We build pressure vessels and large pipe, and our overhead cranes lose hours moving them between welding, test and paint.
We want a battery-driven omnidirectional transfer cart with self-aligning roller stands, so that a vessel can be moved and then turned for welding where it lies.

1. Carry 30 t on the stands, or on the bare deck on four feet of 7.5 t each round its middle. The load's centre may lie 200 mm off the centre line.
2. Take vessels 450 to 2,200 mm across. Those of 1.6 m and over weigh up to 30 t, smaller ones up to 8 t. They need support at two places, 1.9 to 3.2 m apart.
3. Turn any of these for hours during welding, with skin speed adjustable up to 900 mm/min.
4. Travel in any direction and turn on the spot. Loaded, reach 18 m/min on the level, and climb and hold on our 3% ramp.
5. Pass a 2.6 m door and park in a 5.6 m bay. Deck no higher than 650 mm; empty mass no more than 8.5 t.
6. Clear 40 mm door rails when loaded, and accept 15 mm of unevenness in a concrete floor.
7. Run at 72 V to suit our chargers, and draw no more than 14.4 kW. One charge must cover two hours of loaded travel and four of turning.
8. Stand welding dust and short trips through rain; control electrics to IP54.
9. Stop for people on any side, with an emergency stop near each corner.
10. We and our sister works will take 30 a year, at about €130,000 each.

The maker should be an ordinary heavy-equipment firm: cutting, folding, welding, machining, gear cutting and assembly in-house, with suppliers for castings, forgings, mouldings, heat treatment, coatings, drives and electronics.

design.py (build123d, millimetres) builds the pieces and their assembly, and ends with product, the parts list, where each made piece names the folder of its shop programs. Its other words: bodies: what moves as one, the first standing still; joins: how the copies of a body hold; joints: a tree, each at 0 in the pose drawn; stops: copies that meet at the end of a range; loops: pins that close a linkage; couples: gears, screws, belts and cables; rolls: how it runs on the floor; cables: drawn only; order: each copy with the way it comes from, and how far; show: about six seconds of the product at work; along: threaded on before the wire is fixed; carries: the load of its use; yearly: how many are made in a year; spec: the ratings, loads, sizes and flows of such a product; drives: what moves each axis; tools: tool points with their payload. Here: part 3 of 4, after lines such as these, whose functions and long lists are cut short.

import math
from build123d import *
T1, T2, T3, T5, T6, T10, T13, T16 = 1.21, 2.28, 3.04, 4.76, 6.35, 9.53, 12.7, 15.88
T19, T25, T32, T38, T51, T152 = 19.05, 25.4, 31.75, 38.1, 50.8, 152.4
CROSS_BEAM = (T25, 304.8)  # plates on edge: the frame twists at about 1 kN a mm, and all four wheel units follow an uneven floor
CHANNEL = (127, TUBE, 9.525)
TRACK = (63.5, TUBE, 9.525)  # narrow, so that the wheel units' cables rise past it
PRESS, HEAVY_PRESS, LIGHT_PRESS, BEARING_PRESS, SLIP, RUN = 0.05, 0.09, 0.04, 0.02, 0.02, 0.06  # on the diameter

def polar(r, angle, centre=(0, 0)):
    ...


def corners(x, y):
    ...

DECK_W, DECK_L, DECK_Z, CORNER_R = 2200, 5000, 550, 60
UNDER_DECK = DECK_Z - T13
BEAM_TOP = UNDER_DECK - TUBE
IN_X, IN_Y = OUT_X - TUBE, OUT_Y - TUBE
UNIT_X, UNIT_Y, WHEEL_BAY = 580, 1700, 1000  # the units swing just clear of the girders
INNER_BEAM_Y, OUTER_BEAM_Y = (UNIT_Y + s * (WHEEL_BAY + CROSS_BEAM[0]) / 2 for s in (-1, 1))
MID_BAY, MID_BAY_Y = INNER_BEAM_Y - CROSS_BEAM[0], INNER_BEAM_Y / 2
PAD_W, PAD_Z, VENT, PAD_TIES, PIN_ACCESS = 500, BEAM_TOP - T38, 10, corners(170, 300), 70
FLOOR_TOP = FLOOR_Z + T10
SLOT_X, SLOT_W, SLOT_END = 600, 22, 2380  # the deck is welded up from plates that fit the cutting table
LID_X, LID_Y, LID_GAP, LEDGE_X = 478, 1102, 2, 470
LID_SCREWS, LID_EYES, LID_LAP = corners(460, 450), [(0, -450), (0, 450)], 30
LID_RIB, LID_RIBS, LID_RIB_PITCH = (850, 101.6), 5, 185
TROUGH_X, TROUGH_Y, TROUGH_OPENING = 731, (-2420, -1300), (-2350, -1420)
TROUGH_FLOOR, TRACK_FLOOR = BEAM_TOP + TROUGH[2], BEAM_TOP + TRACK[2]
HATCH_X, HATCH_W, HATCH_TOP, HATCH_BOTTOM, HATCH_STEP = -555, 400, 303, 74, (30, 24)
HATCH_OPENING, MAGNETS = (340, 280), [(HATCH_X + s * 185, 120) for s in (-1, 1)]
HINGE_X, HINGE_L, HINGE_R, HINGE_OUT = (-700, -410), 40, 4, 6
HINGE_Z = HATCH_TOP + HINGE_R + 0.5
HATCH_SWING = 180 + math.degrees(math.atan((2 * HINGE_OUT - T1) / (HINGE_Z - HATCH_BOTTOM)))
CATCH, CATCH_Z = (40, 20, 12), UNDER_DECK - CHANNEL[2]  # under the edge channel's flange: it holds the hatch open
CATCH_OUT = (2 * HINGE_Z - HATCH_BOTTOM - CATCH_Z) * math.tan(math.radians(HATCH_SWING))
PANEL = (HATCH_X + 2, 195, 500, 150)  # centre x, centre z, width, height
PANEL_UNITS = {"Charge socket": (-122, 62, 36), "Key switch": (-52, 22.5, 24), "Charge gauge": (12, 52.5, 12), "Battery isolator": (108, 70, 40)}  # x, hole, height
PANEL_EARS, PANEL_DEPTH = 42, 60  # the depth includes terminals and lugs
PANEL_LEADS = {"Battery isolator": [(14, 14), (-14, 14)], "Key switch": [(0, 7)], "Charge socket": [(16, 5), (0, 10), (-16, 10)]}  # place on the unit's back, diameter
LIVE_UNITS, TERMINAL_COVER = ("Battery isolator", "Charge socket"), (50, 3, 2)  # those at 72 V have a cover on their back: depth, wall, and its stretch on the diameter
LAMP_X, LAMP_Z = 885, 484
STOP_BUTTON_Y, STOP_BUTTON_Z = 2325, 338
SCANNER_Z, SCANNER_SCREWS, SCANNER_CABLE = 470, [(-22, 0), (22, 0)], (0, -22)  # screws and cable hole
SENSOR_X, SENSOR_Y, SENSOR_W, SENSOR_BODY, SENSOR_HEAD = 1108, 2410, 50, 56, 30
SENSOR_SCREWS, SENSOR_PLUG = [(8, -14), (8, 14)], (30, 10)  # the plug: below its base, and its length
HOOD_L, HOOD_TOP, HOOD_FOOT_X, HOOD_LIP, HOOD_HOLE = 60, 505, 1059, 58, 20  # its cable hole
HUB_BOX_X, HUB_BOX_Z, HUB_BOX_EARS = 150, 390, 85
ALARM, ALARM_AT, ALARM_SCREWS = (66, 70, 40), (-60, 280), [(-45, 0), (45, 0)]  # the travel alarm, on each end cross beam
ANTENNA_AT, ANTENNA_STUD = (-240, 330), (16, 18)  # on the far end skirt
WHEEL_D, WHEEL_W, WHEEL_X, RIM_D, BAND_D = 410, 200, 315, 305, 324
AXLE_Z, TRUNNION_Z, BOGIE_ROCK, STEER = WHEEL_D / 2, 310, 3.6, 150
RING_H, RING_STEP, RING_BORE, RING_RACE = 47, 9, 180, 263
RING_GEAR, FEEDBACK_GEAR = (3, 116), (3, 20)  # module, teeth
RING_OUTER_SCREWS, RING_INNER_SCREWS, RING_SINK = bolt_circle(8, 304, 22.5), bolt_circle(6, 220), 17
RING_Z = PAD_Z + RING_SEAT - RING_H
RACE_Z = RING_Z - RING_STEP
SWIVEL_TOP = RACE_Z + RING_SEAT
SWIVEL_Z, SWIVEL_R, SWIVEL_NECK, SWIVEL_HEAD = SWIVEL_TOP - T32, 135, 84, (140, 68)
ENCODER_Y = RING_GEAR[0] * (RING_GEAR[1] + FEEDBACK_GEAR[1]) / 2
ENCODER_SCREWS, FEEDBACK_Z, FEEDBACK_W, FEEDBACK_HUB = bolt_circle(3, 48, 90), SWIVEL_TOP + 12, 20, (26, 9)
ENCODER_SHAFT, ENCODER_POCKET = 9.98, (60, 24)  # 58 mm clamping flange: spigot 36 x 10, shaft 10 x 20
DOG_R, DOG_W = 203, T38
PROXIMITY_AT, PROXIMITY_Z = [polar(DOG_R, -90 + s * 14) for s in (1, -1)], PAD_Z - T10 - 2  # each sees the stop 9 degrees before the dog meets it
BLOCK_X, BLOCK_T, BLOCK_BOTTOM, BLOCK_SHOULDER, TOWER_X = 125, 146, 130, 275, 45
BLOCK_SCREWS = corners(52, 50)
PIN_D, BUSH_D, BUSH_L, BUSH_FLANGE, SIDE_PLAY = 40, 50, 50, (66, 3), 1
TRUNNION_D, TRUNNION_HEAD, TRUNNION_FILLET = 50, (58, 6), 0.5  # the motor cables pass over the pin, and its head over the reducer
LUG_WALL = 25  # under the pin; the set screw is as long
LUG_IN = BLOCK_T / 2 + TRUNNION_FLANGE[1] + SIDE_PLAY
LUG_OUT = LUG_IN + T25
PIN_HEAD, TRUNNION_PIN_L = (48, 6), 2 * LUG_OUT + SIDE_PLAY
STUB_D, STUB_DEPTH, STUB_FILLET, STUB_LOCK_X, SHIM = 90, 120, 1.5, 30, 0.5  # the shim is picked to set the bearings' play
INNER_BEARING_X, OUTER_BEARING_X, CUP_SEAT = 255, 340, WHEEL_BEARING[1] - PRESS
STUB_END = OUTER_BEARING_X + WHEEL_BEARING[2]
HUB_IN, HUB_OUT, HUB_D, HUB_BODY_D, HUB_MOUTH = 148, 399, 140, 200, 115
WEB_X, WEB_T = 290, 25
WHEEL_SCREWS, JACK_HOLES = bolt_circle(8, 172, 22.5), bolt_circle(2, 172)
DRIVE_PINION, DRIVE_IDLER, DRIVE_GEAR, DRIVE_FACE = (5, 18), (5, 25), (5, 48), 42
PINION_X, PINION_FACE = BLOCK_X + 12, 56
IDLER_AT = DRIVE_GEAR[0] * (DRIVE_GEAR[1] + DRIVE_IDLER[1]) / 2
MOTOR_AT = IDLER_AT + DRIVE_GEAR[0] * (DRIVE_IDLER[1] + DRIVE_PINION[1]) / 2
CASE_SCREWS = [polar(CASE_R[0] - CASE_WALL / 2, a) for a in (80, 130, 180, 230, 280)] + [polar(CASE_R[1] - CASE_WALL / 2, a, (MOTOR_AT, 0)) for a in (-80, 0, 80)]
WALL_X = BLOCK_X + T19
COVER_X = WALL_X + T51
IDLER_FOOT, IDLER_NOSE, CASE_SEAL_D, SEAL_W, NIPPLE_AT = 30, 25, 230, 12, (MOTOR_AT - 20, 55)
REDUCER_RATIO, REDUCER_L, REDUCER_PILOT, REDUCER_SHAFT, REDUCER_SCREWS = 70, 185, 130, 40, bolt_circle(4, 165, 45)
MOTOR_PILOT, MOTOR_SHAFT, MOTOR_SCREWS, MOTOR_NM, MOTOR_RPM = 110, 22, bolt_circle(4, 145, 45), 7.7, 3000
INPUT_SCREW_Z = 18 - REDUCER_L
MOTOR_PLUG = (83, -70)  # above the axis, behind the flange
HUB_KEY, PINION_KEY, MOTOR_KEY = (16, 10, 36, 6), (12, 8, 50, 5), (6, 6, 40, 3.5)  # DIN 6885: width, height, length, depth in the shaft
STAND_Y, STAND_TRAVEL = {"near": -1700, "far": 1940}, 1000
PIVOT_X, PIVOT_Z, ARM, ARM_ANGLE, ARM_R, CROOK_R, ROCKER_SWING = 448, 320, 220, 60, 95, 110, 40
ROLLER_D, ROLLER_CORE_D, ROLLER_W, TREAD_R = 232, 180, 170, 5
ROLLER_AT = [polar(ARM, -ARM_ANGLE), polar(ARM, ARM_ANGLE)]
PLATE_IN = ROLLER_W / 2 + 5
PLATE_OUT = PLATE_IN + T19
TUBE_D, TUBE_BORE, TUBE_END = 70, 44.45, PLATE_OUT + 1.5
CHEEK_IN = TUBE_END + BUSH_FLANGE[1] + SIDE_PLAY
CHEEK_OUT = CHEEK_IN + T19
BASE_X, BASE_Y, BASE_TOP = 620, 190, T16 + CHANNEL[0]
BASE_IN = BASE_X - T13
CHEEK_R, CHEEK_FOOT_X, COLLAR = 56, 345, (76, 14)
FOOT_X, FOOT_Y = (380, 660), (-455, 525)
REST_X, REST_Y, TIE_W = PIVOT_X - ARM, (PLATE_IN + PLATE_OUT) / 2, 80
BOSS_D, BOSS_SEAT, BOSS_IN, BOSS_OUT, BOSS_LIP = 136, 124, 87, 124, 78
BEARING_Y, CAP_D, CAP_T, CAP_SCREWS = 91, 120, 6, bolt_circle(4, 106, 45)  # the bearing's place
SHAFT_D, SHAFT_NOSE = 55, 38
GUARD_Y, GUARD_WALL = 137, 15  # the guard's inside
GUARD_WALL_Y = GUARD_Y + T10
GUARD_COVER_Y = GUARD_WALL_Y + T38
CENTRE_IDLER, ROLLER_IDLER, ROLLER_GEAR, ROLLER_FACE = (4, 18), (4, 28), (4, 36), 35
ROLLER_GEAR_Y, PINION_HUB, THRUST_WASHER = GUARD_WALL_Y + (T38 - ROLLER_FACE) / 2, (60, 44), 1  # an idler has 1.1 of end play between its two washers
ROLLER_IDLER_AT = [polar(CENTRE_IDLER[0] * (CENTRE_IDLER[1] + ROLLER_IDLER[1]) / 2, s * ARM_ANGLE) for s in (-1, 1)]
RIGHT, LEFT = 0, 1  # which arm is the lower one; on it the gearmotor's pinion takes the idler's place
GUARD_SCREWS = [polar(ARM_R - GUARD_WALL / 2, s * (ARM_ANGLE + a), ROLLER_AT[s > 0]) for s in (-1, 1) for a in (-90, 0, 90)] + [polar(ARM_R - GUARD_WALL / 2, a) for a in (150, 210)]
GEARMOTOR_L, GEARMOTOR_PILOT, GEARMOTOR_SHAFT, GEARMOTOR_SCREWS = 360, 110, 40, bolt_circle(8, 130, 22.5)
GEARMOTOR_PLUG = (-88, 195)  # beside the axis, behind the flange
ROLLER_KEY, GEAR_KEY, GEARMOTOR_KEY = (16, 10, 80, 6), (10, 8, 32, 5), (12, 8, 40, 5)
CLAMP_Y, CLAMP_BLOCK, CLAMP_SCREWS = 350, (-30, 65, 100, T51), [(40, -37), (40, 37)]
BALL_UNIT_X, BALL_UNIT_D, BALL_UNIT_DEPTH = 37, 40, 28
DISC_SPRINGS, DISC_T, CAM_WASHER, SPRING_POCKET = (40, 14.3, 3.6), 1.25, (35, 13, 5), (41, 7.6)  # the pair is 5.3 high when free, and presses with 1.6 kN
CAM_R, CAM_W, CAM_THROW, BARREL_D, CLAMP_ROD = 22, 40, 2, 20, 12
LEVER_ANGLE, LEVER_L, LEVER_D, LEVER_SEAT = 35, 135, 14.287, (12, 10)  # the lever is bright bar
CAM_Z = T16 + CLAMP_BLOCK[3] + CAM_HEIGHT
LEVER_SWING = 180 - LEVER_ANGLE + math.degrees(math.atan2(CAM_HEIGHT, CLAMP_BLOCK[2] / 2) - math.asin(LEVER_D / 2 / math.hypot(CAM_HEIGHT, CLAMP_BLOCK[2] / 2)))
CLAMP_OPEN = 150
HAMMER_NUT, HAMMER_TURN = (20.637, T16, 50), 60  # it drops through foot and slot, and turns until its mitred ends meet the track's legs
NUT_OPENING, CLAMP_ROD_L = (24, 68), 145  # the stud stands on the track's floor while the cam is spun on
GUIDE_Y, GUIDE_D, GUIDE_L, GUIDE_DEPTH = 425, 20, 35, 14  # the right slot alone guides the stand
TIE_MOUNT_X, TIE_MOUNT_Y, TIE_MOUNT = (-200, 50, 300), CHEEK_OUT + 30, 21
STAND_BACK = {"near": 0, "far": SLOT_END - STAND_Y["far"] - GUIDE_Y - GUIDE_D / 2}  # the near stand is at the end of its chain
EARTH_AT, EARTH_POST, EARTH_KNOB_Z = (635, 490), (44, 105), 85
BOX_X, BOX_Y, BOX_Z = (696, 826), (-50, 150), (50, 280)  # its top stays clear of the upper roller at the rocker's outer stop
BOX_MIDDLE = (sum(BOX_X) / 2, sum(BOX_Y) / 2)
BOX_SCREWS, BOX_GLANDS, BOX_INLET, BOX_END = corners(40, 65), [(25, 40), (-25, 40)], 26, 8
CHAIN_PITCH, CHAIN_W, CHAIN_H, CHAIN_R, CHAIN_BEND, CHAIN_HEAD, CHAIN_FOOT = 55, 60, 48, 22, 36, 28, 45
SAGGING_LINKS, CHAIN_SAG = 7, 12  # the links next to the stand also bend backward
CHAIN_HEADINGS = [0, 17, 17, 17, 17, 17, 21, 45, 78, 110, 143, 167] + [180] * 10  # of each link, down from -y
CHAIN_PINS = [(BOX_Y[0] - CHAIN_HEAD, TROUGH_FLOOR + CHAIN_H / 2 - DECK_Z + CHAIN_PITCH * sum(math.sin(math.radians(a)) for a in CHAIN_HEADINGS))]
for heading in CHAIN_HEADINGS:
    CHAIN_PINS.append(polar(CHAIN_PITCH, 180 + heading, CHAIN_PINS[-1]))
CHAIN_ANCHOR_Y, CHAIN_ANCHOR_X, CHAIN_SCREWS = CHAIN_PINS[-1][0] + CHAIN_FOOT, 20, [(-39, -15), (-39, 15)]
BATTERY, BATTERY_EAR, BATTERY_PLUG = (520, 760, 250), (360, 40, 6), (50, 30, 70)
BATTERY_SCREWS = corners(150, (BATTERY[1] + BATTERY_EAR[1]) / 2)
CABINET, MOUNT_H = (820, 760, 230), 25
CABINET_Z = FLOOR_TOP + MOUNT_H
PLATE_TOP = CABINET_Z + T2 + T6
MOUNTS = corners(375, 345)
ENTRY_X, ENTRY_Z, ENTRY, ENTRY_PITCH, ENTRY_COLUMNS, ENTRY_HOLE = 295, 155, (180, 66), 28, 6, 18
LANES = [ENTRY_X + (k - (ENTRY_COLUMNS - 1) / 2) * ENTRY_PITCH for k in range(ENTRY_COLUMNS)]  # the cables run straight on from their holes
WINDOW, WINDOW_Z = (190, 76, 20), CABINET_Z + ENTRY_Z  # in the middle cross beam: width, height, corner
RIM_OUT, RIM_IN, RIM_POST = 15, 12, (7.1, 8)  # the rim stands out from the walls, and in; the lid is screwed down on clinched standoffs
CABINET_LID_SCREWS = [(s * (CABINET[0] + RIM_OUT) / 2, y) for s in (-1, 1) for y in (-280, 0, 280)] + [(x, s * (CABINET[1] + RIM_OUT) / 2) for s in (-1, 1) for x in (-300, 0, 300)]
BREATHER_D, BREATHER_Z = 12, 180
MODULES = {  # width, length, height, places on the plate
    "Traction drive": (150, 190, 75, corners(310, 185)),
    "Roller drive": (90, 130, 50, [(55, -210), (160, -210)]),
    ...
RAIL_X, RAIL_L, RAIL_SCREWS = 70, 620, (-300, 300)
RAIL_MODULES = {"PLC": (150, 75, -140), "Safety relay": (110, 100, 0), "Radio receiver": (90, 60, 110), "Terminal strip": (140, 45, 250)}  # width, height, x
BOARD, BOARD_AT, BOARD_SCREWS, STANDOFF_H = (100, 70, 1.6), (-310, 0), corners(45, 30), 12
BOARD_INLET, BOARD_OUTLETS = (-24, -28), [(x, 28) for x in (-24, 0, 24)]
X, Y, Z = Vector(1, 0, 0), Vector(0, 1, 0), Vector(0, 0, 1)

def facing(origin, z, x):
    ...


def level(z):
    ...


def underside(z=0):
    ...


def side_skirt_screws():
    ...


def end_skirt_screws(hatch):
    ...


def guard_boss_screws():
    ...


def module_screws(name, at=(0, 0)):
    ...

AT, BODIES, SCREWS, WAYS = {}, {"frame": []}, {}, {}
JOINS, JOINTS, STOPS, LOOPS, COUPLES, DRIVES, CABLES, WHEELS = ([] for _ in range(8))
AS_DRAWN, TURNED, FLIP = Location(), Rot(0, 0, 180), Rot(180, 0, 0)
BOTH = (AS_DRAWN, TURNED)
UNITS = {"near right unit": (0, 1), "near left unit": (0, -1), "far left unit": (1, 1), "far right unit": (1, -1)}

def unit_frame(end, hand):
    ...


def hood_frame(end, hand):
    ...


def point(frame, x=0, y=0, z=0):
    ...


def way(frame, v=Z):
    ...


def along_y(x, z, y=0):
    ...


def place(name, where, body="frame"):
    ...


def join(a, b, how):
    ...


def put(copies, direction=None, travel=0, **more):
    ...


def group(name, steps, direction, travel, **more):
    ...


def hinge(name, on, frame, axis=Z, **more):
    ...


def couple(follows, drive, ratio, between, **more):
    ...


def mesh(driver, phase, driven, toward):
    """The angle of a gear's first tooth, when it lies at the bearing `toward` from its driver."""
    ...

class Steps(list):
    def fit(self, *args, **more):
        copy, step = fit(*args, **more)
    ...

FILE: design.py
# ---------------------------------------------------------------- wheel units
def mount_wheel(s, name, bogie, block, f):
    """One side of a bogie. f: z along the axle, outward; x toward the motor."""
    out, back, wheel = way(f), way(f, -Z), hinge(name, bogie, f * level(WHEEL_X))
    stub = s.fit("Stub axle", f, out, STUB_DEPTH + 5, block, "press", bogie)
    s.screws("ISO4762", 16, 50, f * facing((0, BLOCK_BOTTOM - AXLE_Z, STUB_LOCK_X), -Y, X), body=bogie)
    idler_turn = mesh(DRIVE_GEAR, 0, DRIVE_IDLER, 0)
    idle, shaft = f * Pos(IDLER_AT, 0), f * Pos(MOTOR_AT, 0) * Rot(0, 0, mesh(DRIVE_IDLER, idler_turn, DRIVE_PINION, 0))
    idler, pinion, rotor = (hinge(f"{name} {part}", bogie, at * level(z)) for part, at, z in (("idler", idle, WALL_X + T51 / 2), ("pinion", shaft, BLOCK_X), ("rotor", shaft, BLOCK_X - REDUCER_L)))
    plate = s.fit("Case plate", f * level(BLOCK_X), out, STUB_END - BLOCK_X + 5, body=bogie)
    s.screws("ISO10642", 12, 40, f * level(WALL_X), BLOCK_SCREWS, bogie)
    flange_at = f * Pos(MOTOR_AT, 0, BLOCK_X)
    reducer = [place("Reducer", flange_at, bogie), place("Reducer output", shaft * level(BLOCK_X), pinion), place("Reducer input", flange_at, rotor)]
    s.append(put(reducer, back, 80))
    s.screws("ISO10642", 10, 35, flange_at * level(T19), REDUCER_SCREWS, bogie)
    s.fit("Pinion key", shaft * Pos(REDUCER_SHAFT / 2 - PINION_KEY[3], 0, PINION_X + PINION_FACE / 2), way(shaft, X), 15, reducer[1], "press", pinion)
    gears = [s.fit("Drive pinion", shaft * level(PINION_X), out, 70, reducer[1], "press", pinion)]  # keyed gears go on warm, not under the press
    s.fit("Drive idler pin", idle * level(WALL_X), out, 25, plate, "press", bogie)
    g = Steps()
    gears.append(g.first("Drive idler", idle * Pos(0, 0, HUB_IN) * Rot(0, 0, idler_turn), idler))
    g.fit("Bush", idle * level(WALL_X + (T51 - BUSH_L) / 2), out, 60, gears[1], "press", idler)
    s += group(f"{name} idler", g, out, 70)
    g = Steps()
    hub = g.first("Drive hub", f, wheel)
    g.bearing("Wheel bearing", f * level(INNER_BEARING_X), (None, bogie), (hub, wheel), back, 140)
    g.fit("Hub seal", f * level(INNER_BEARING_X - 2 - SEAL_W), back, 110, hub, "press", wheel)
    g.bearing("Wheel bearing", f * level(OUTER_BEARING_X), (None, bogie), (hub, wheel), out, 70)
    g.fit("Hub key", f * Pos(HUB_D / 2 - HUB_KEY[3], 0, HUB_IN + DRIVE_FACE / 2 - 1), way(f, X), 15, hub, "press", wheel)
    gears.append(g.fit("Drive gear", f * level(HUB_IN), back, 50, hub, "press", wheel))
    s += group(f"{name} hub", g, out, STUB_END - HUB_IN + 5)
    s.fit("Axle shim", f * level(STUB_END - SHIM), out, 40, body=bogie)
    s.fit("Axle washer", f * level(STUB_END), out, 40, body=bogie)
    s.screws("ISO4762", 16, 50, f * level(STUB_END + T10), body=bogie)
    s.fit("Hub cap", f * level(HUB_OUT), out, 20, hub, "press", wheel)
    s.fit("Case wall", f * level(WALL_X), out, HUB_OUT - WALL_X + 5, body=bogie)
    g = Steps()
    cover = g.first("Case cover", f * level(COVER_X), bogie)
    g.fit("Case seal", f * level(COVER_X), out, 20, cover, "press", bogie)
    g.fit("Grease nipple", f * Pos(*NIPPLE_AT, COVER_X + T13), out, 10, body=bogie)
    s += group(f"{name} cover", g, out, HUB_OUT - COVER_X + 5)
    s.screws("ISO10642", 8, 80, f * level(COVER_X + T13), CASE_SCREWS, bogie)
    g = Steps()
    core = g.first("Wheel core", f, wheel)
    band, tyre = (place(part, f * level(WHEEL_X), wheel) for part in ("Tyre band", "Tyre"))
    g.append(put([band, tyre], out, WHEEL_W + 5))
    join(band, core, "press")  # the band's 12 in bore is 304.8, so 0.29 tight on the rim, and takes some 20 t to press on; it is drawn at 305
    WHEELS.append([wheel, tyre])
    s += group(f"{name} rim", g, out, WHEEL_W)
    s.screws("ISO4762", 12, 45, f * level(WEB_X + WEB_T), WHEEL_SCREWS, wheel)
    face = flange_at * level(-REDUCER_L)
    motor = [place("Traction motor", face, bogie), place("Motor rotor", face, rotor), place("Motor brake", face, bogie), place("Motor encoder", face, bogie)]
    s.append(put(motor, back, 70))
    s.screws("ISO4762", 8, 30, face * underside(-13), MOTOR_SCREWS, bogie)
    s.screws("ISO4026", 8, 12, flange_at * facing((0, MOTOR_SHAFT / 2 + 12, INPUT_SCREW_Z), Y, X), body=rotor, travel=70)
    couple(idler, wheel, -DRIVE_GEAR[1] / DRIVE_IDLER[1], [gears[1], gears[2]])
    couple(pinion, idler, -DRIVE_IDLER[1] / DRIVE_PINION[1], [gears[0], gears[1]])
    couple(rotor, pinion, REDUCER_RATIO, [reducer[2], reducer[1]], unit=True)
    ratio = REDUCER_RATIO * DRIVE_GEAR[1] / DRIVE_PINION[1]
    rated = round(0.88 * MOTOR_NM * ratio)
    DRIVES.append({"joint": wheel, "by": motor[:2], "rated": rated, "peak": 2 * rated, "speed": round(6 * MOTOR_RPM / ratio), "brake": True})


def wheel_unit(name, end, hand, frame):
    """A twin-wheel unit under a slewing ring; it steers by its wheels' difference."""
    s, u = Steps(), unit_frame(end, hand)
    pinned = u * BOTH[hand < 0]  # its -y points to the cart's end: the pin comes from there, and the lugs' lead-ins face it
    swivel = hinge(name + " steering", "frame", u * level(RING_Z + RING_H / 2), range=[-STEER, STEER])
    bogie = hinge(name + " bogie", swivel, u * level(TRUNNION_Z), Y, range=[-BOGIE_ROCK, BOGIE_ROCK], holds_by="load")  # nothing holds it: the floor under its two wheels sets it, 20 mm each way
    s.fit("Track guard", u * along_y(SLOT_X - TRACK[0] / 2 - UNIT_X, BEAM_TOP), -Z, 450, frame["tracks"][end if hand > 0 else 1 - end], "glue")
    s.fit("Pad liner", u * level(PAD_Z), -Z, 400, frame["pad", end, hand], "press")
    g = Steps()
    plate = g.first("Steering plate", u * level(SWIVEL_Z), swivel)
    for y in (LUG_OUT, -LUG_IN):
        g.fit("Trunnion lug", pinned * along_y(0, TRUNNION_Z, y), -Z, 50, plate, body=swivel)
    dog = g.fit("Steering dog", u * Pos(0, -DOG_R, SWIVEL_TOP), Z, 40, plate, body=swivel)
    STOPS.extend({"joint": swivel, "at": at, "between": [dog, frame["steering stop", end, hand]]} for at in (-STEER, STEER))
    g.fit("Grommet", u * level(SWIVEL_Z), Z, 40, plate, "press", swivel)
    for at in PROXIMITY_AT:
        g.fit("Proximity switch", u * Pos(*at, PROXIMITY_Z), Z, 90, body=swivel)
        g.fit("Switch nut", u * Pos(*at, SWIVEL_TOP), Z, 45, body=swivel)
    at = u * Pos(0, ENCODER_Y, SWIVEL_Z + ENCODER_POCKET[1])
    feedback = hinge(name + " feedback", swivel, at)
    g.append(put([place("Steering encoder", at, swivel), place("Encoder shaft", at, feedback)], -Z, 80))
    g.screws("ISO4762", 4, 14, at * level(T32 - ENCODER_POCKET[1]), ENCODER_SCREWS, swivel)
    at = u * Pos(0, ENCODER_Y, FEEDBACK_Z + FEEDBACK_W) * Rot(0, 0, mesh(RING_GEAR, 0, FEEDBACK_GEAR, 90)) * FLIP
    pinion = g.fit("Feedback pinion", at, Z, 35, body=feedback)
    g.screws("ISO4026", 4, 8, at * facing((ENCODER_SHAFT / 2 + 8, 0, FEEDBACK_W + FEEDBACK_HUB[1] / 2), X, Y), body=feedback)
    ring = [place("Geared slewing ring", u * level(RING_Z)), place("Geared ring race", u * level(RACE_Z), swivel)]
    g.append(put(ring, Z, 60))
    g.screws("ISO4762", 16, 50, u * level(RACE_Z + RING_H - RING_SINK), RING_INNER_SCREWS, swivel)
    couple(feedback, swivel, RING_GEAR[1] / FEEDBACK_GEAR[1], [pinion, ring[0]], planet=True)
    s += group(name + " swivel", g, -Z, 400)
    s.screws("ISO4762", 16, 50, u * underside(RING_Z + RING_SINK), RING_OUTER_SCREWS, travel=60)
    g = Steps()
    block = g.first("Axle block", u * along_y(0, AXLE_Z, BLOCK_T / 2), bogie)
    STOPS.extend({"joint": bogie, "at": at, "between": [block, plate]} for at in (-BOGIE_ROCK, BOGIE_ROCK))
    for t in BOTH:
        g.fit("Trunnion bush", u * t * along_y(0, TRUNNION_Z, -BLOCK_T / 2), way(u * t, -Y), 60, block, "press", bogie)
    for side, t in zip("AB", BOTH):
        mount_wheel(g, f"{name} wheel {side}", bogie, block, u * t * facing((0, 0, AXLE_Z), X, Y))
    s += group(name + " bogie", g, -Z, 450)
    head = pinned * along_y(0, TRUNNION_Z, -LUG_OUT)  # toward the cart's end; the pin passes over the reducer
    s.fit("Trunnion pin", head, way(head), DECK_L / 2 - UNIT_Y + TRUNNION_PIN_L, body=swivel)
    tail = head * underside(-TRUNNION_PIN_L)
    s.fit("Axle washer", tail, way(tail), 40, body=swivel)
    s.screws("ISO4762", 16, 50, tail * level(T10), body=swivel)
    s.screws("ISO4026", 8, LUG_WALL, u * underside(TRUNNION_Z - (TRUNNION_D - RUN) / 2 - LUG_WALL), [(0, e * (LUG_IN + T25 / 2)) for e in (-1, 1)], swivel)
    return s


# ---------------------------------------------------------------- roller stands
def rocker_frame(stand, side):
    bisector = polar(1, 90 + side * (90 - ARM_ANGLE))
    return Pos(0, STAND_Y[stand], DECK_Z) * facing((side * PIVOT_X, 0, PIVOT_Z), Y, (bisector[0], 0, bisector[1]))


def press_roller_bearing(s, end, shaft, roller, rocker):
    s.fit("Roller spacer", end, way(end), 110, body=roller)
    s.bearing("Roller bearing", end * level(BEARING_Y), (shaft, roller), (None, rocker), way(end), 100)


def cap_bearings(r, face, rocker):
    """The caps of one face go on once bearings and gears are pressed: until then the anvil bears on the shafts' ends."""
    s = Steps()
    for at in ROLLER_AT:
        end = r * Pos(*at) * face
        s.fit("Bearing cap", end, way(end), 20, body=rocker)
        s.screws("ISO7380", 6, 16, end * level(BOSS_OUT + CAP_T), CAP_SCREWS, rocker)
    return s


def build_rocker(name, stand, r, side, powered):
    s, rear, front = Steps(), way(r), way(r, -Z)
    rocker = hinge(name, stand, r, side * Z, range=[0, ROCKER_SWING])
    plates = [s.first("Rocker plate", r * level(-PLATE_OUT), rocker), place("Rocker plate", r * level(PLATE_IN), rocker)]
    tube = s.fit("Pivot tube", r, rear, 30, plates, body=rocker)
    for e in (-1, 1):
        s.fit("Rocker web", r * Rot(0, 0, e * ARM_ANGLE) * facing((50, e * (ARM_R - 20), 0), e * Y, X), rear, 30, plates, body=rocker)
    s.append(put(plates[1], rear, 30))
    for at in ROLLER_AT:
        s.fit("Bearing boss", r * Pos(*at) * FLIP, front, 30, plates[0], body=rocker)
        s.fit("Guard boss" if powered else "Bearing boss", r * Pos(*at), rear, 30, plates[1], body=rocker)
    for t in (AS_DRAWN, FLIP):
        s.fit("Flanged bush", r * t * level(TUBE_END), way(r * t), 60, tube, "press", rocker)
    idler_turns = [mesh(CENTRE_IDLER, 0, ROLLER_IDLER, e * ARM_ANGLE) for e in (-1, 1)]
    lower, rollers = RIGHT if side > 0 else LEFT, []
    for k, at in enumerate(ROLLER_AT):
        a = r * Pos(*at) * Rot(0, 0, mesh(ROLLER_IDLER, idler_turns[k], ROLLER_GEAR, (2 * k - 1) * ARM_ANGLE))
        roller = hinge(f"{name} {'lower' if k == lower else 'upper'} roller", rocker, a)
        g = Steps()
        core = g.first("Roller core", a * level(-ROLLER_W / 2), roller)
        g.fit("Roller tread", a * level(-ROLLER_W / 2), rear, ROLLER_W + 5, core, "overmould", roller)
        s += group(roller, g, way(r, Vector(*at).normalized()), 250)
        g = Steps()
        shaft = g.first("Driven shaft" if powered else "Idle shaft", a, roller)
        g.fit("Roller key", a * Pos(SHAFT_D / 2 - ROLLER_KEY[3], 0), way(a, X), 15, shaft, "press", roller)
        press_roller_bearing(g, r * Pos(*at), shaft, roller, rocker)  # the rear one, on the bench
        s += group(roller + " shaft", g, rear, 270)
        press_roller_bearing(s, r * Pos(*at) * FLIP, shaft, roller, rocker)  # the front one, with the anvil on the shaft's rear end
        rollers.append((roller, shaft, a))
    if not powered:
        return s + cap_bearings(r, FLIP, rocker) + cap_bearings(r, AS_DRAWN, rocker), plates[0]
    hand, gears, idlers = ("Right", "Left")[lower], [], []
    for at in ROLLER_AT:
        s.fit("Bearing spacer", r * Pos(*at), rear, 70, body=rocker)
    plate = s.fit(hand + " guard plate", r * level(GUARD_Y), rear, 50, body=rocker)
    s.screws("ISO10642", 6, 20, r * level(GUARD_WALL_Y), guard_boss_screws(), rocker)
    for roller, shaft, a in rollers:
        s.fit("Gear key", a * Pos(SHAFT_NOSE / 2 - GEAR_KEY[3], 0, ROLLER_GEAR_Y + ROLLER_FACE / 2), way(a, X), 15, shaft, "press", roller)
        gears.append((roller, s.fit("Roller gear", a * level(ROLLER_GEAR_Y), rear, 40, shaft, "press", roller), ROLLER_GEAR))
    s += cap_bearings(r, FLIP, rocker)
    lower_at, upper_at = (r * Pos(*ROLLER_IDLER_AT[k]) * Rot(0, 0, idler_turns[k]) for k in (lower, 1 - lower))
    for piece, at, teeth in (("Centre idler", r, CENTRE_IDLER), ("Roller idler", upper_at, ROLLER_IDLER)):
        idler, g = hinge(f"{name} {piece.lower()}", rocker, at * level(GUARD_WALL_Y + T38 / 2)), Steps()
        s.fit("Roller idler pin", at * level(GUARD_WALL_Y), rear, 15, plate, "press", rocker)
        s.fit("Thrust washer", at * level(GUARD_WALL_Y), rear, 55, body=rocker)
        wheel = g.first(piece, at * level(ROLLER_GEAR_Y), idler)
        g.fit("Small bush", at * level(ROLLER_GEAR_Y), rear, 45, wheel, "press", idler)
        s += group(idler, g, rear, 55)
        s.fit("Thrust washer", at * level(GUARD_COVER_Y - THRUST_WASHER), rear, 20, body=rocker)
        idlers.append((idler, wheel, teeth))
    s.fit("Guard wall", r * level(GUARD_WALL_Y), rear, 60, body=rocker)
    g, top = Steps(), level(GUARD_COVER_Y + T13)
    face = r * Pos(*ROLLER_IDLER_AT[lower]) * top
    output = hinge(name + " pinion", rocker, face)
    g.first(hand + " guard cover", r * level(GUARD_COVER_Y), rocker)
    motor = [place("Gearmotor", face, rocker), place("Gearmotor shaft", lower_at * top, output), place("Fan cowl", face, rocker)]
    g.append(put(motor, rear, 60))
    g.screws("ISO10642", 8, 25, face * underside(-T13), GEARMOTOR_SCREWS, rocker)
    g.fit("Gearmotor key", lower_at * Pos(GEARMOTOR_SHAFT / 2 - GEARMOTOR_KEY[3], 0, ROLLER_GEAR_Y + PINION_HUB[1] / 2), way(lower_at, X), 15, motor[1], "press", output)
    pinion = g.fit("Roller pinion", lower_at * level(ROLLER_GEAR_Y), front, 55, motor[1], "press", output)
    s += group(name + " gearmotor", g, rear, 60)
    s.screws("ISO10642", 6, 60, r * top, GUARD_SCREWS, rocker, GEARMOTOR_L)
    train = [gears[lower], (output, pinion, ROLLER_IDLER), *idlers, gears[1 - lower]]
    for (drive, driver, z1), (follows, follower, z2) in zip(train, train[1:]):
        couple(follows, drive, -z1[1] / z2[1], [follower, driver])
    DRIVES.append({"joint": train[0][0], "by": motor[:2], "rated": 810, "peak": 1300, "speed": 8.5, "brake": True})  # for both rollers; the roller drive limits the torque
    return s, plates[0]


def build_clamp(clamp, stand, c, inward):
    """It goes together on the deck, and is set by spinning its open lever on the stud; it shuts with some 70 N at the knob."""
    s, g = Steps(), Steps()
    nut = g.first("Hammer nut", c * Rot(0, 0, -HAMMER_TURN) * along_y(0, -T13 - HAMMER_NUT[1] / 2), stand)
    rod = g.screws("ROD", CLAMP_ROD, CLAMP_ROD_L, c * level(CAM_Z + 5), body=stand)[0]
    s += group(clamp + " stud", g, Z, 80, turn={"at": point(c), "axis": [0, 0, 1], "angle": HAMMER_TURN})
    g = Steps()
    block = g.first("Clamp block", c * level(T16) * inward, stand)
    g.fit("Ball unit", c * inward * Pos(BALL_UNIT_X, 0), -Z, 60, block, "press", stand)
    s += group(block, g, Z, 100)
    s.screws("ISO4762", 8, 65, c * inward * level(T16 + CLAMP_BLOCK[3]), CLAMP_SCREWS, stand)
    pocket = c * level(T16 + CLAMP_BLOCK[3] - SPRING_POCKET[1])
    s.fit("Disc springs", pocket, Z, 45, body=stand)
    washer = s.fit("Cam washer", pocket * level(DISC_SPRINGS[2]), Z, 45, body=stand)
    cam_at, g = c * facing((0, 0, CAM_Z), X, Y), Steps()
    cam = g.first("Clamp cam", cam_at, clamp)
    hinge(clamp, stand, cam_at, range=[0, LEVER_SWING], holds_by=[cam, washer])
    g.fit("Clamp barrel", cam_at, X, CAM_W + 5, body=stand)
    lever = cam_at * Rot(0, 0, LEVER_ANGLE) * facing((0, 0, 0), X, Y)
    handle = g.fit("Clamp lever", lever, way(lever), 20, cam, "press", clamp)
    g.fit("Lever knob", lever * level(LEVER_L), way(lever), 20, body=clamp)
    STOPS.extend([{"joint": clamp, "at": 0, "between": [cam, rod]}, {"joint": clamp, "at": LEVER_SWING, "between": [handle, block]}])
    return s + group(clamp, g, Z, 40), nut


def build_stand(name, frame):
    s, outer, o, stand, powered = Steps(), Steps(), Pos(0, STAND_Y[name], DECK_Z), name + " stand", name == "near"
    slide = {"name": stand, "type": "slide", "on": "frame", "moves": stand, "at": point(o), "axis": [0, -math.copysign(1, STAND_Y[name]), 0], "after": {}}
    slide["range"] = [-STAND_BACK[name], STAND_TRAVEL]
    JOINTS.append(slide)
    feet = [s.first("Stand foot", o, stand), place("Stand foot", o * level(T16) * Rot(0, 180, 0), stand)]
    beams = [s.fit("Stand beam", o * t * facing((0, -CHEEK_OUT, T16 + CHANNEL[0] / 2), X, Z), Z, 150, feet, body=stand) for t in BOTH]
    s.append(put(feet[1], -Z, 30))
    cheeks, ends, collars = [], [], {}
    for k, t in enumerate(BOTH):
        cheeks.append([s.fit("Stand cheek", o * t * along_y(PIVOT_X, PIVOT_Z, y), Z, 150, [feet[k], beams[(k + j) % 2]], body=stand) for j, y in enumerate((-CHEEK_IN, CHEEK_OUT))])
        ends.append(s.fit("Stand end", o * t * facing((BASE_IN, 0, 0), X, Y), way(t, X), 60, [feet[k], *beams, *cheeks[k]], body=stand))
        s.fit("Stand tie", o * t * Pos(REST_X, 0, BASE_TOP - T25), Z, 30, beams, body=stand)
        for x in (-PIVOT_X, PIVOT_X):
            s.fit("Beam rib", o * t * facing((x + T10 / 2, -CHEEK_OUT - CHANNEL[2], T16 + CHANNEL[2]), -X, -Y), way(t, -Y), 60, beams[k], body=stand)
    for k, side in enumerate((1, -1)):
        s.fit("Cheek rib", o * facing((side * PIVOT_X + T10 / 2, -CHEEK_OUT, BASE_TOP), -X, -Y), -Y, 60, [beams[0], cheeks[k][k]], body=stand)
        collars[side] = s.fit("Pivot collar", o * along_y(side * PIVOT_X, PIVOT_Z, -CHEEK_OUT), -Y, 30, cheeks[k][k], body=stand)
    pins = [s.fit("Guide pin", o * Pos(SLOT_X, e * GUIDE_Y, -GUIDE_DEPTH), Z, 40, feet[0], body=stand) for e in (-1, 1)]
    STOPS.append({"joint": stand, "at": slide["range"][0], "between": [pins[not powered], frame.get(("track stop", name, 0), frame["end deck", 1])]})
    STOPS.append({"joint": stand, "at": STAND_TRAVEL, "between": [pins[powered], frame["track stop", name, 1]]})
    s.fit("Box shelf", o * level(BOX_Z[0] - T10), X, 50, ends[0], body=stand)
    box_at = o * Pos(*BOX_MIDDLE, BOX_Z[0])
    parts = ("Terminal box", "Terminal box lid", "Box terminals") if powered else ("Pendant box", "Pendant box lid")
    box = [place(part, box_at, stand) for part in parts]
    s.append(put(box, Z, 50))
    s.screws("ISO4762", 6, 16, box_at * underside(-T10), BOX_SCREWS, stand)
    if powered:
        s.fit("Box grommet", o * along_y(TROUGH_X, CHAIN_PINS[0][1], BOX_Y[0] + BOX_END), -Y, 15, box[0], "press", stand)
        for x, z in BOX_GLANDS:
            s.fit("Cable gland", o * facing((BOX_MIDDLE[0] + x, BOX_Y[1], BOX_Z[0] + z), Y, X), Y, 15, body=stand)
        for x in TIE_MOUNT_X:
            s.fit("Tie mount", o * Pos(x, TIE_MOUNT_Y, T16 + CHANNEL[2]), Y, 40, beams[1], "glue", stand)
    for k, side in enumerate((1, -1)):
        inward = TURNED if side > 0 else AS_DRAWN
        post = o * Pos(side * EARTH_AT[0], EARTH_AT[1], T16) * inward
        s.screws("ROD", 12, 30, post * level(17), body=stand)
        s.fit("Earth post", post, Z, 25, body=stand)
        s.fit("Star knob", post * facing((EARTH_POST[0] / 2, 0, EARTH_KNOB_Z), X, Y), way(post, X), 30, body=stand)
        bolts = [o * Pos(side * REST_X, e * REST_Y) for e in (-1, 1)]
        s.append(put([place("Lock nut", at * level(BASE_TOP), stand) for at in bolts], Z, 20))
        rests = s.screws("ISO4017", 16, 100, o * Pos(side * REST_X, 0, PIVOT_Z - ARM_R - 10), [(0, -REST_Y), (0, REST_Y)], stand)
        rocker = f"{name} {('right', 'left')[k]} rocker"
        steps, plate = build_rocker(rocker, stand, rocker_frame(name, side), side, powered)
        s += group(rocker, steps, Z, 350)
        STOPS.extend([{"joint": rocker, "at": 0, "between": [plate, rests[0]]}, {"joint": rocker, "at": ROCKER_SWING, "between": [plate, ends[k]]}])
        head = o * along_y(side * PIVOT_X, PIVOT_Z, -CHEEK_OUT - COLLAR[1])
        pivot = s.fit("Pivot pin", head, -Y, 2 * CHEEK_OUT + 20, body=stand)
        s.fit("Spring pin", head * facing((0, 0, -COLLAR[1] / 2), X, Y), side * X, COLLAR[0] + 5, [collars[side], pivot], "press", stand)
    outer += group(stand, s, Z, 150)
    for side, hand in ((1, "right"), (-1, "left")):
        for e, where in ((-1, "front"), (1, "rear")):
            clamp = f"{name} {hand} {where} clamp"
            steps, nut = build_clamp(clamp, stand, o * Pos(side * SLOT_X, e * CLAMP_Y), BOTH[side > 0])
            outer += steps
            slide["after"][clamp] = CLAMP_OPEN
    slide["holds_by"] = [nut, frame["centre deck", int(not powered)]]  # all four nuts pull on both lips of their slots
    if powered:
        outer += hang_chain(stand, o)
    return outer


def chain_frames():
    plane = Pos(0, STAND_Y["near"], DECK_Z) * facing((TROUGH_X, 0, 0), X, Y)
    return [plane * Location(at, 180 + heading) for at, heading in zip(CHAIN_PINS, CHAIN_HEADINGS + [180])]


def anchor_chain():
    s, pins = Steps(), chain_frames()
    s.append(put([place("Chain anchor", pins[-1]), place("Chain link", pins[-2])], Z, 100))
    s.screws("ISO4762", 6, 12, Pos(TROUGH_X, STAND_Y["near"] + CHAIN_ANCHOR_Y, TROUGH_FLOOR + 4), [(e * CHAIN_ANCHOR_X, 0) for e in (-1, 1)])
    return s


def hang_chain(stand, o):
    s, pins, link = Steps(), chain_frames(), "frame"
    s.fit("Chain head", pins[0], -Y, 50, body=stand)
    s.screws("ISO4762", 5, 12, o * facing((TROUGH_X, BOX_Y[0] - 5, CHAIN_PINS[0][1]), -Y, Z), CHAIN_SCREWS, stand)
    for k in reversed(range(len(CHAIN_HEADINGS) - 1)):
        bent = CHAIN_HEADINGS[k + 1] - CHAIN_HEADINGS[k]
        link = hinge(f"chain link {k + 1}", link, pins[k + 1], -Z, range=[-CHAIN_SAG * (k < SAGGING_LINKS) - bent, CHAIN_BEND - bent], limp=True)
        s.append(put(place("Chain link", pins[k], link), in_place="opened"))  # the links snap together, and end their range on stops that aren't drawn
    LOOPS.append({"between": [link, stand], "at": point(pins[0]), "axis": way(pins[0])})
    return s


# ---------------------------------------------------------------- battery, cabinet, sensors and skirts
def fit_battery(frame):
    s, o = Steps(), Pos(0, MID_BAY_Y, FLOOR_TOP)
    for x in (-ENTRY_X, ENTRY_X):
        s.fit("Window liner", along_y(x, WINDOW_Z, CROSS_BEAM[0] / 2), Y, 40, frame["middle"], "press")
    s.fit("Battery", o, Z, 450)
    s.screws("ISO4762", 10, 16, o * level(BATTERY_EAR[2]), BATTERY_SCREWS)
    return s


def fit_cabinet():
    s, g, o = Steps(), Steps(), Pos(0, -MID_BAY_Y)
    s.append(put([place("Rubber mount", o * Pos(*at, FLOOR_TOP)) for at in MOUNTS], Z, 20))
    cabinet, rim_at = g.first("Cabinet", o * level(CABINET_Z)), o * level(CABINET_Z + CABINET[2])
    walls = [o * t * facing((CABINET[0] / 2 - T2, 0, CABINET_Z), X, Y) for t in BOTH]
    sides = [g.fit("Cabinet side", wall, way(wall), 20, cabinet) for wall in walls]  # TIG, without a break
    rim = g.fit("Cabinet rim", rim_at, Z, 20, [cabinet, *sides])
    for at in CABINET_LID_SCREWS:
        g.fit("Rim standoff", rim_at * Pos(*at), -Z, 15, rim, "press")
    for wall in walls:
        g.fit("Breather", wall * Pos(0, BREATHER_Z, T2), way(wall), 20)
        g.fit("Breather nut", wall * Pos(0, BREATHER_Z) * underside(), way(wall, -Z), 20)
    s += group("cabinet", g, Z, 450)
    for side, end in corners(1, 1):
        at, g = o * facing((side * ENTRY_X, end * CABINET[1] / 2, CABINET_Z + ENTRY_Z), end * Y, -end * X), Steps()
        entry = g.first("Cable entry", at)
        for column, x in enumerate(LANES):
            for upper in (False, True):
                d = WAYS.get((end, side, column, upper))
                g.fit(f"Entry seal {d}" if d else "Entry plug", at * Pos(-end * side * (x - ENTRY_X), (upper - 0.5) * ENTRY_PITCH), way(at), 15, entry, "press")
        join(entry, cabinet, "snap")
        s += group(entry, g, way(at), 20)
    g = Steps()
    g.first("Mounting plate", o * level(PLATE_TOP - T6))
    top = o * level(PLATE_TOP)
    for name, (*_, places) in MODULES.items():
        g.append(put([place(name, top * Pos(*at)) for at in places], Z, 100))
    g.screws("ISO4762", 5, 10, top * level(4), [spot for name in MODULES for at in MODULES[name][3] for spot in module_screws(name, at)])
    rail = g.fit("Rail", top * Pos(RAIL_X, 0), Z, 100)
    g.screws("ISO7380", 5, 6, top * Pos(RAIL_X, 0, 1), [(x, 0) for x in RAIL_SCREWS])
    for name, (_, _, x) in RAIL_MODULES.items():
        g.fit(name, top * Pos(x, 0), Z, 100, rail, "snap")
    board = top * Pos(*BOARD_AT)
    g.append(put([place("Standoff", board * Pos(*at)) for at in BOARD_SCREWS], Z, 20))
    g.fit("Supply board", board * level(STANDOFF_H), Z, 100)
    g.screws("ISO4762", 3, 8, board * level(STANDOFF_H + BOARD[2]), BOARD_SCREWS)
    s += group("switchgear", g, Z, 450)
    s.screws("ISO4762", 8, 20, top, MOUNTS)
    g, top = Steps(), rim_at * level(RIM_POST[1] + T2)
    lid = g.first("Cabinet lid", top * FLIP)
    g.fit("Cabinet gasket", top * underside(-T2), -Z, 40, lid, "glue")
    s += group("cabinet lid", g, Z, 250)
    s.screws("ISO7380", 5, 10, top, CABINET_LID_SCREWS)
    return s

def fit_outside(frame):
    s = Steps()
    panel = facing((PANEL[0], -IN_Y, PANEL[1]), -Y, X)
    for name, (x, *_) in PANEL_UNITS.items():
        s.fit(name, panel * Pos(x, 0), -Y, 120)
    s.screws("ISO4762", 5, 10, panel * level(5), [(x, e * PANEL_EARS) for x, *_ in PANEL_UNITS.values() for e in (-1, 1)])
    for name in LIVE_UNITS:
        s.fit(name + " cover", panel * Pos(PANEL_UNITS[name][0], 0, -PANEL_DEPTH), Y, PANEL_DEPTH, name + "-1", "press")
    for k, t in enumerate(BOTH):
        out, web = way(t, -Y), t * along_y(0, 0, -IN_Y)
        s.append(put([place("Lamp", web * Pos(e * LAMP_X, LAMP_Z, CHANNEL[2])) for e in (-1, 1)], out, 80))
        s.fit("Scanner", web * Pos(0, SCANNER_Z, CHANNEL[2] + T3), out, 80)
        s.screws("ISO4762", 5, 20, web * Pos(0, SCANNER_Z) * underside(), SCANNER_SCREWS)
        hub = t * along_y(HUB_BOX_X, HUB_BOX_Z, -OUTER_BEAM_Y - CROSS_BEAM[0] / 2)
        s.fit("Sensor hub", hub, -Z, 350)
        s.screws("ISO4762", 5, 16, hub * level(5), [(-HUB_BOX_EARS, 0), (HUB_BOX_EARS, 0)])
        alarm = t * along_y(*ALARM_AT, END_FACE)
        s.fit("Travel alarm", alarm, -Z, 350)
        s.screws("ISO4762", 5, 16, alarm * level(5), ALARM_SCREWS)
        for e in (-1, 1):
            hood = hood_frame(k, e)
            s.fit("Hood grommet", hood * facing((HOOD_FOOT_X - SENSOR_X, 0, T5 + SENSOR_PLUG[0]), X, Y), way(hood, X), 15, frame["hood", k, e], "press")
            s.fit("Corner sensor", hood * level(T5), out, 120)
            s.screws("ISO7380", 5, 12, hood * underside(), SENSOR_SCREWS)
        face = t * along_y(0, 0, -DECK_L / 2)
        if k == 0:
            g = Steps()
            skirt, hatch_at = g.first("Hatch skirt", face * level(-T3)), face * Pos(HATCH_X, 0)
            h = Steps()
            hatch = h.first("Hatch", hatch_at, "hatch")
            for x in HINGE_X:
                knuckle = face * Pos(x, HINGE_Z, HINGE_OUT)
                halves = [place("Hinge pin half", knuckle), place("Hinge eye half", knuckle, "hatch")]
                join(halves[0], skirt, "weld")
                join(halves[1], hatch, "weld")
                h.append(put(halves, out, 20))
            g += group("hatch", h, out, 20)
            magnets = [g.fit("Magnet", face * Pos(*at, -3), Y, 10, skirt, "glue") for at in MAGNETS]
            hinge("hatch", "frame", knuckle, -X, range=[0, HATCH_SWING], holds_by=[magnets[0], hatch])  # both magnets hold it
            s += group("hatch skirt", g, out, 50)
            s.fit("Hatch catch", Pos(HATCH_X, -DECK_L / 2 - CATCH_OUT, CATCH_Z), out, 30, frame["near channel"], "glue")
        else:
            g = Steps()
            g.first("End skirt", face * level(-T3))
            g.fit("Antenna", face * Pos(*ANTENNA_AT), out, 25)
            g.fit("Antenna nut", face * Pos(*ANTENNA_AT) * underside(-T3), -Y, 25)
            s += group("end skirt", g, out, 50)
        s.screws("ISO7380", 6, 12, face, end_skirt_screws(k == 0))
        side = t * facing((DECK_W / 2, 0, 0), X, Y)
        for e, where in ((1, side * level(-T3)), (-1, side * Rot(0, 180, 0))):
            s.fit("Side skirt", where, way(side), 50)
            s.screws("ISO7380", 6, 12, side, [(e * y, z) for y, z in side_skirt_screws()])
            button = side * Pos(e * STOP_BUTTON_Y, STOP_BUTTON_Z)
            s.fit("Button collar", button, way(side), 30)
            s.fit("Stop button", button * level(4), way(side), 90)
    return s


def fit_lids():
    s = Steps()
    for y in (-LID_Y / 2, LID_Y / 2):
        g = Steps()
        lid = g.first("Deck lid", Pos(0, y, UNDER_DECK))
        for k in range(LID_RIBS):
            g.fit("Lid rib", along_y(0, UNDER_DECK, y + T13 / 2 + (k - (LID_RIBS - 1) / 2) * LID_RIB_PITCH), -Z, 20, lid)
        s += group(lid, g, Z, 150)
        s.screws("ISO10642", 6, 20, Pos(0, y, DECK_Z), LID_SCREWS)
        s.screws("ISO4026", 12, 12, Pos(0, y, DECK_Z), LID_EYES)  # they plug the holes for the lifting eyes
    return s


# ---------------------------------------------------------------- harness
# Under the deck the cables are tied to beams and pads, and end in plugs or lugs; ties, plugs and lugs aren't drawn
def cable(d, colour, *path):
    """path: (body, corner) from end to end; each corner is rounded to 3.3 diameters. A free bend adds its radius, and ends on the next corner's body."""
    points = [Vector(*p) for _, p, *_ in path]
    legs = [(b - a).normalized() for a, b in zip(points, points[1:])]
    through = [(path[0][0], points[0], legs[0])]
    for (body, _, *free), (onward, *_), p, a, b in zip(path[1:], path[2:], points[1:], legs, legs[1:]):
        reach = (free[0] if free else 3.3 * d + 1) * math.tan(math.radians(a.get_angle(b) / 2))
        through += [(body, p - a * reach, a), (onward if free else body, p + b * reach, b)] if reach > 1 else [(body, p, a)]
    through.append((path[-1][0], points[-1], legs[-1]))
    CABLES.append({"d": d, "finish": colour + " rubber", "through": [[body, [round(v, 2) for v in p], [round(v, 4) for v in t]] for body, p, t in through]})


def on(body, frame, *corners_):
    return [(body, point(frame, *p)) for p in corners_]


def fixed(*corners_):
    return [("frame", p) for p in corners_]


def terminal(name, k=0, dx=0, row=1):
    """A point on a module's terminal row (row: 1 toward the cabinet's wall, -1 toward its middle)."""
    if name == "Supply board":
        x, y = BOARD_OUTLETS[k] if row > 0 else BOARD_INLET
        return (BOARD_AT[0] + x, BOARD_AT[1] + y - MID_BAY_Y, PLATE_TOP + STANDOFF_H + BOARD[2])
    if name in RAIL_MODULES:
        return (RAIL_MODULES[name][2] + dx, row * 35 - MID_BAY_Y, PLATE_TOP + RAIL_MODULES[name][1] - 15)
    _, l, h, places = MODULES[name]
    return (places[k][0] + dx, places[k][1] + row * math.copysign(l / 2 - 12, places[k][1]) - MID_BAY_Y, PLATE_TOP + h)


def lane(d, end, side, column, upper):
    """Out through a seal of the entry at that end and side, on under the lid's ribs, and up to a layer under the deck."""
    WAYS[end, side, column, upper] = d
    x, z = side * LANES[column], WINDOW_Z + (upper - 0.5) * ENTRY_PITCH
    wall, rise = end * CABINET[1] / 2 - MID_BAY_Y, end * (LID_Y - 40 * upper)
    return fixed((x, wall - end * 55, z), (x, rise, z), (x, rise, HIGH if upper else LOW))


def leave_cabinet(start, *hole):
    path = lane(*hole)
    return fixed(start, (start[0], start[1], path[0][1][2])) + path


def jumper(d, colour, a, b, z):
    cable(d, colour, *fixed(a, (a[0], a[1], PLATE_TOP + z), (b[0], b[1], PLATE_TOP + z), b))


HIGH, LOW = UNDER_DECK - 14, BEAM_TOP + 15  # the two layers of cables between cross beams and deck; their lanes leave the battery free to lift out
PLUG_X, PLUG_Z = BLOCK_X - REDUCER_L + MOTOR_PLUG[1], AXLE_Z + MOTOR_PLUG[0]
SWITCH_TAIL = PROXIMITY_Z - 75
# A unit's six cables are robot cables, for 180 degrees of twist a metre. They leave it as one sleeved bundle on the steering axis, so steering only twists them.
# The bundle bends inboard at 7.7 diameters of a motor cable, clear of the track, and lies free on the pad for 790 up to its first tie on the cross beam.
LOOP_Z, LOOP_RISE, LOOP_X, LOOP_R, LOOP_TIE = 510, 116, -290, 150, 520
BUNDLE = {15: ("orange", 0, 7.7), 8: ("green", -9, 0), 6: ("grey", -11, 7)}  # one motor's side of it, in the grommet; the other is the same turned round
MOTOR_RUNS, SIGNAL_RUN = {15: (-78, 15, 356), 8: (-93, -15, 363)}, (-62, 352)  # beside the fork: x, place on the plug, height of the bend under the grommet; x and height
for unit, (unit_end, hand) in UNITS.items():
    u, swivel, bogie, end = unit_frame(unit_end, hand), unit + " steering", unit + " bogie", 2 * unit_end - 1
    side = -end * hand
    drive = 2 * (side > 0) + (end > 0)
    for e in (1, -1):  # each motor's power and feedback; the steering encoder's cable goes with the first, the switches' with the second
        for d, (colour, dx, dy) in BUNDLE.items():
            x, y, column, upper = e * dx, e * dy, 4 + e * hand * (dy > 0), (e > 0) == (dx == 0)
            start = terminal("PLC", 0, side * (50 + 10 * (e == hand)), end) if d == 6 else terminal("Traction drive", drive, side * LANES[column] - MODULES["Traction drive"][3][drive][0], -1 if upper else 1)
            bends = [((LANES[column] - UNIT_X, hand * LOOP_TIE, HIGH if upper else LOW), LOOP_R), ((LOOP_X + hand * y, y, LOOP_Z + x), LOOP_R - hand * y), ((x, y, LOOP_Z + x), LOOP_RISE + x)]
            path = leave_cabinet(start, d, end, side, column, upper) + [("frame", point(u, *at), radius) for at, radius in bends]
            if d in MOTOR_RUNS:
                run, plug, z = MOTOR_RUNS[d]
                path += on(swivel, u, (x, y, z)) + on(bogie, u, (e * run, y, PLUG_Z), (e * run, e * (MOTOR_AT + plug), PLUG_Z), (e * PLUG_X, e * (MOTOR_AT + plug), PLUG_Z))
            else:
                (run, z), switch = SIGNAL_RUN, (PROXIMITY_AT[0][0] + 2, PROXIMITY_AT[0][1])
                tail = [(run, ENCODER_Y, z), (-29, ENCODER_Y, z)] if e > 0 else [(-run, -LUG_OUT, SWIVEL_Z - 36), (*switch, SWIVEL_Z - 36), (*switch, SWITCH_TAIL)]
                path += on(swivel, u, (x, y, z), (e * run, y, z), *tail)
            cable(d, colour, *path)
    ends = [(PROXIMITY_AT[0][0] - 3, PROXIMITY_AT[0][1]), PROXIMITY_AT[1]]
    cable(4, "grey", *on(swivel, u, (*ends[0], SWITCH_TAIL), (*ends[0], SWITCH_TAIL - 22), (*ends[1], SWITCH_TAIL - 22), (*ends[1], SWITCH_TAIL)))

END_FACE, BATTERY_PLUG_Y = -OUTER_BEAM_Y - CROSS_BEAM[0] / 2, MID_BAY_Y - BATTERY[1] / 2 - BATTERY_PLUG[1]
for d, colour, start, side, upper in ((14, "black", terminal("Bus bar block", 0, -35, 1), -1, False), (5, "violet", terminal("PLC", 0, 40, 1), 1, True)):
    path = leave_cabinet(start, d, 1, side, 0, upper)[:3]
    cable(d, colour, *path, *fixed((side * LANES[0], BATTERY_PLUG_Y, path[-1][1][2])))

# To the charge panel: colour, from, column, upper row, unit, which of its leads, drop behind the end cross beam
for colour, start, column, upper, name, lead, drop in (
        ("red", None, 0, True, "Battery isolator", 0, 110),  # from the battery's plug, straight through the cabinet
        ("red", terminal("Main fuse", 0, -12), 1, True, "Battery isolator", 1, 92),
        ("grey", terminal("Converter", 0, 30, -1), 2, True, "Key switch", 0, 75),
        ("yellow", terminal("Safety relay", 0, -45, -1), 0, False, "Charge socket", 0, 63),
        ("red", terminal("Main fuse", 0, 12), 1, False, "Charge socket", 1, 51),
        ("black", terminal("Bus bar block", 0, -55, -1), 2, False, "Charge socket", 2, 38)):
    dx, d = PANEL_LEADS[name][lead]
    path = leave_cabinet(start, d, -1, -1, column, upper) if start else fixed((-LANES[column], BATTERY_PLUG_Y, WINDOW_Z + ENTRY_PITCH / 2)) + lane(d, 1, -1, column, upper)[:1] + lane(d, -1, -1, column, upper)
    (x0, _, z), x, y = path[-1][1], PANEL[0] + PANEL_UNITS[name][0] + dx, END_FACE - drop
    cable(d, colour, *path, *fixed((x0, y, z), (x0, y, PANEL[1]), (x, y, PANEL[1]), (x, PANEL_DEPTH - IN_Y, PANEL[1])))
x, y, z = PANEL[0] + PANEL_UNITS["Charge gauge"][0], END_FACE - 130, PANEL[1] + 16
path = leave_cabinet(terminal("PLC", 0, 17, -1), 5, -1, 1, 1, True)
cable(5, "violet", *path, *fixed((LANES[1], y, HIGH), (LANES[1], y, z), (x, y, z), (x, PANEL_DEPTH - IN_Y, z)))

path = leave_cabinet(terminal("Radio receiver", 0, 30, 1), 5, 1, 1, 2, False)
cable(5, "black", *path, *on("frame", TURNED, (-LANES[2], END_FACE - 60, LOW), (ANTENNA_AT[0], END_FACE - 160, LOW), (ANTENNA_AT[0], END_FACE - 160, ANTENNA_AT[1]), (ANTENNA_AT[0], ANTENNA_STUD[1] - DECK_L / 2, ANTENNA_AT[1])))

for index, t in enumerate(BOTH):
    end, face = 2 * index - 1, END_FACE
    trunk = leave_cabinet(terminal("Safety relay", 0, 45, end), 10, end, -end, 2, False)
    cable(10, "yellow", *trunk, *on("frame", t, (LANES[2], face - 16, LOW), (LANES[2], face - 16, HUB_BOX_Z), (HUB_BOX_X + HUB_BOX_EARS - 10, face - 16, HUB_BOX_Z)))
    sockets = [(HUB_BOX_X + 36 * (k - 1.5), HUB_BOX_Z + e * 18) for k in range(4) for e in (1, -1)]
    runs = [(sockets[2], [(0, -IN_Y - CHANNEL[2] - T3, SCANNER_Z + SCANNER_CABLE[1])])]
    for e, (lamp, sensor, button) in ((-1, (0, 1, 3)), (1, (4, 6, 7))):
        runs += [(sockets[lamp], [(e * LAMP_X, -IN_Y + 22 - CHANNEL[2], LAMP_Z)]),
                 (sockets[sensor], [(e * (SENSOR_X - SENSOR_W / 2 - SENSOR_PLUG[1]), -SENSOR_Y, HOOD_TOP - T5 - SENSOR_PLUG[0])]),
                 (sockets[button], [(e * (DECK_W / 2 - 66), -STOP_BUTTON_Y, STOP_BUTTON_Z)])]
    for k, ((x, z), ((x1, y1, z1),)) in enumerate(runs):
        drop = face - 62 - 7 * k
        if k % 3 == 1:  # lamps, behind the web
            tail = [(x1, drop, z), (x1, drop, z1), (x1, y1, z1)]
        elif k == 0:
            tail = [(x1, drop, z1), (x1, y1, z1)]
        else:
            tail = [(x1 - math.copysign(140, x1), drop, z), (x1 - math.copysign(50, x1), y1, z1), (x1, y1, z1)]
        cable(5, "black", *on("frame", t, (x, face - 35, z), (x, drop, z), *tail))
    (x, z), (x1, y1, z1) = sockets[5], (ALARM_AT[0] + ALARM[0] / 2, face - ALARM[2] / 2, ALARM_AT[1])
    cable(5, "black", *on("frame", t, (x, face - 35, z), (x, face - 62, z), (x, face - 62, z1), (x1 + 60, y1, z1), (x1, y1, z1)))

NEAR = Pos(0, STAND_Y["near"], DECK_Z)
TROUGH_Z = DECK_Z + CHAIN_PINS[-1][1]
for k, (side, dx) in enumerate(((1, -8), (-1, 8))):
    start, x = terminal("Roller drive", k, 0, -1), TROUGH_X + dx * 0.7
    path = leave_cabinet(start, 9, -1, 1, k, False)[:3]
    (x0, _, z), y = path[-1][1], -MID_BAY_Y - CABINET[1] / 2 - 60 + 15 * k
    path += fixed((x0, y, z), (x0, y, z - 65), (x, y, z - 65), (x, y, TROUGH_Z), (x, TROUGH_Y[1], TROUGH_Z))  # under the track bearer
    for j in reversed(range(len(CHAIN_PINS))):
        path += on("near stand" if j == 0 else "frame" if j >= len(CHAIN_HEADINGS) else f"chain link {j}", NEAR, (x, *CHAIN_PINS[j]))
    path += on("near stand", NEAR, (x, BOX_MIDDLE[1] - 10, CHAIN_PINS[0][1]), (x, BOX_MIDDLE[1] - 10, BOX_Z[0] + 57))
    cable(9, "black", *path)
    gland, behind = (BOX_MIDDLE[0] + BOX_GLANDS[k][0], BOX_Z[0] + BOX_GLANDS[k][1]), BOX_Y[1] + 115 - 25 * k
    r, rocker = rocker_frame("near", side) * Pos(*ROLLER_IDLER_AT[k], GUARD_COVER_Y + T13), f"near {('right', 'left')[k]} rocker"
    plug_x = point(r, GEARMOTOR_PLUG[0])[0]
    tied = (TIE_MOUNT_Y, T16 + CHANNEL[2] + TIE_MOUNT / 2)
    across = [(500, behind, T16 + 6), (380, *tied), (TIE_MOUNT_X[0] - 30, *tied), (-340, behind, tied[1])] * k  # along the rear beam
    cable(9, "black", *on("near stand", NEAR, (gland[0], BOX_MIDDLE[1] + 20, gland[1] - 5), (gland[0], BOX_Y[1] - 20, gland[1]), (gland[0], behind, gland[1]), (FOOT_X[1] + 15, behind, T16 + 6), *across, (plug_x, behind, (T16 + 6, tied[1])[k])),
          *on(rocker, r, (GEARMOTOR_PLUG[0], 0, GEARMOTOR_PLUG[1] - 115), (GEARMOTOR_PLUG[0], 0, GEARMOTOR_PLUG[1] - 35)))

jumper(14, "red", terminal("Main fuse", 0, 8, -1), terminal("Contactor", 0), 195)
jumper(14, "red", terminal("Contactor", 0, 0, -1), terminal("Contactor", 1), 140)
jumper(14, "red", terminal("Contactor", 1, 0, -1), terminal("Bus bar block", 0, -35, -1), 195)
jumper(5, "red", terminal("Contactor", 0, 22, -1), terminal("Precharge unit", 0, -15, -1), 122)
jumper(5, "red", terminal("Precharge unit"), terminal("Bus bar block", 0, -55), 80)
for k, (x, y) in enumerate(MODULES["Traction drive"][3]):
    side, end = math.copysign(1, x), math.copysign(1, y)
    for pole, colour in enumerate(("red", "black")):
        jumper(10, colour, terminal("Bus bar block", 0, 20 + side * (8 + 14 * pole), end), terminal("Traction drive", k, side * (14 * pole - 62)), 180 + 12 * pole + 24 * (k > 1))
    jumper(5, "violet", terminal("PLC", 0, 8 * side, end), terminal("Traction drive", k, -side * 62, -1), 108)
    jumper(5, "yellow", terminal("Safety relay", 0, 8 * side, end), terminal("Traction drive", k, -side * 48, -1), 115)  # safe torque off, two channels
    jumper(6, "blue", terminal("Terminal strip", 0, 20 + 8 * side, end), terminal("Traction drive", k, -side * 34, -1), 146)  # 24 V for logic and brakes
for k, colour in enumerate(("red", "black")):
    jumper(6, colour, terminal("Bus bar block", 0, 58, 2 * k - 1), terminal("Terminal strip", 0, 15 * k - 60, 1), 85 + 8 * k)
    jumper(7, "grey", terminal("Terminal strip", 0, 15 * k - 60, -1), terminal("Roller drive", k, 30), 85 + 8 * k)  # four cores: 72 V, and 24 V for the brake
    jumper(5, "violet", terminal("PLC", 0, 25 + 10 * k, -1), terminal("Roller drive", k, -30), 122)
    jumper(5, "yellow", terminal("Safety relay", 0, 22 + 10 * k, -1), terminal("Roller drive", k, -22, -1), 108)
    jumper(5, "yellow", terminal("Safety relay", 0, 10 * k - 32, -1), terminal("Contactor", k, -24, -1), 108)  # coil and mirror contact
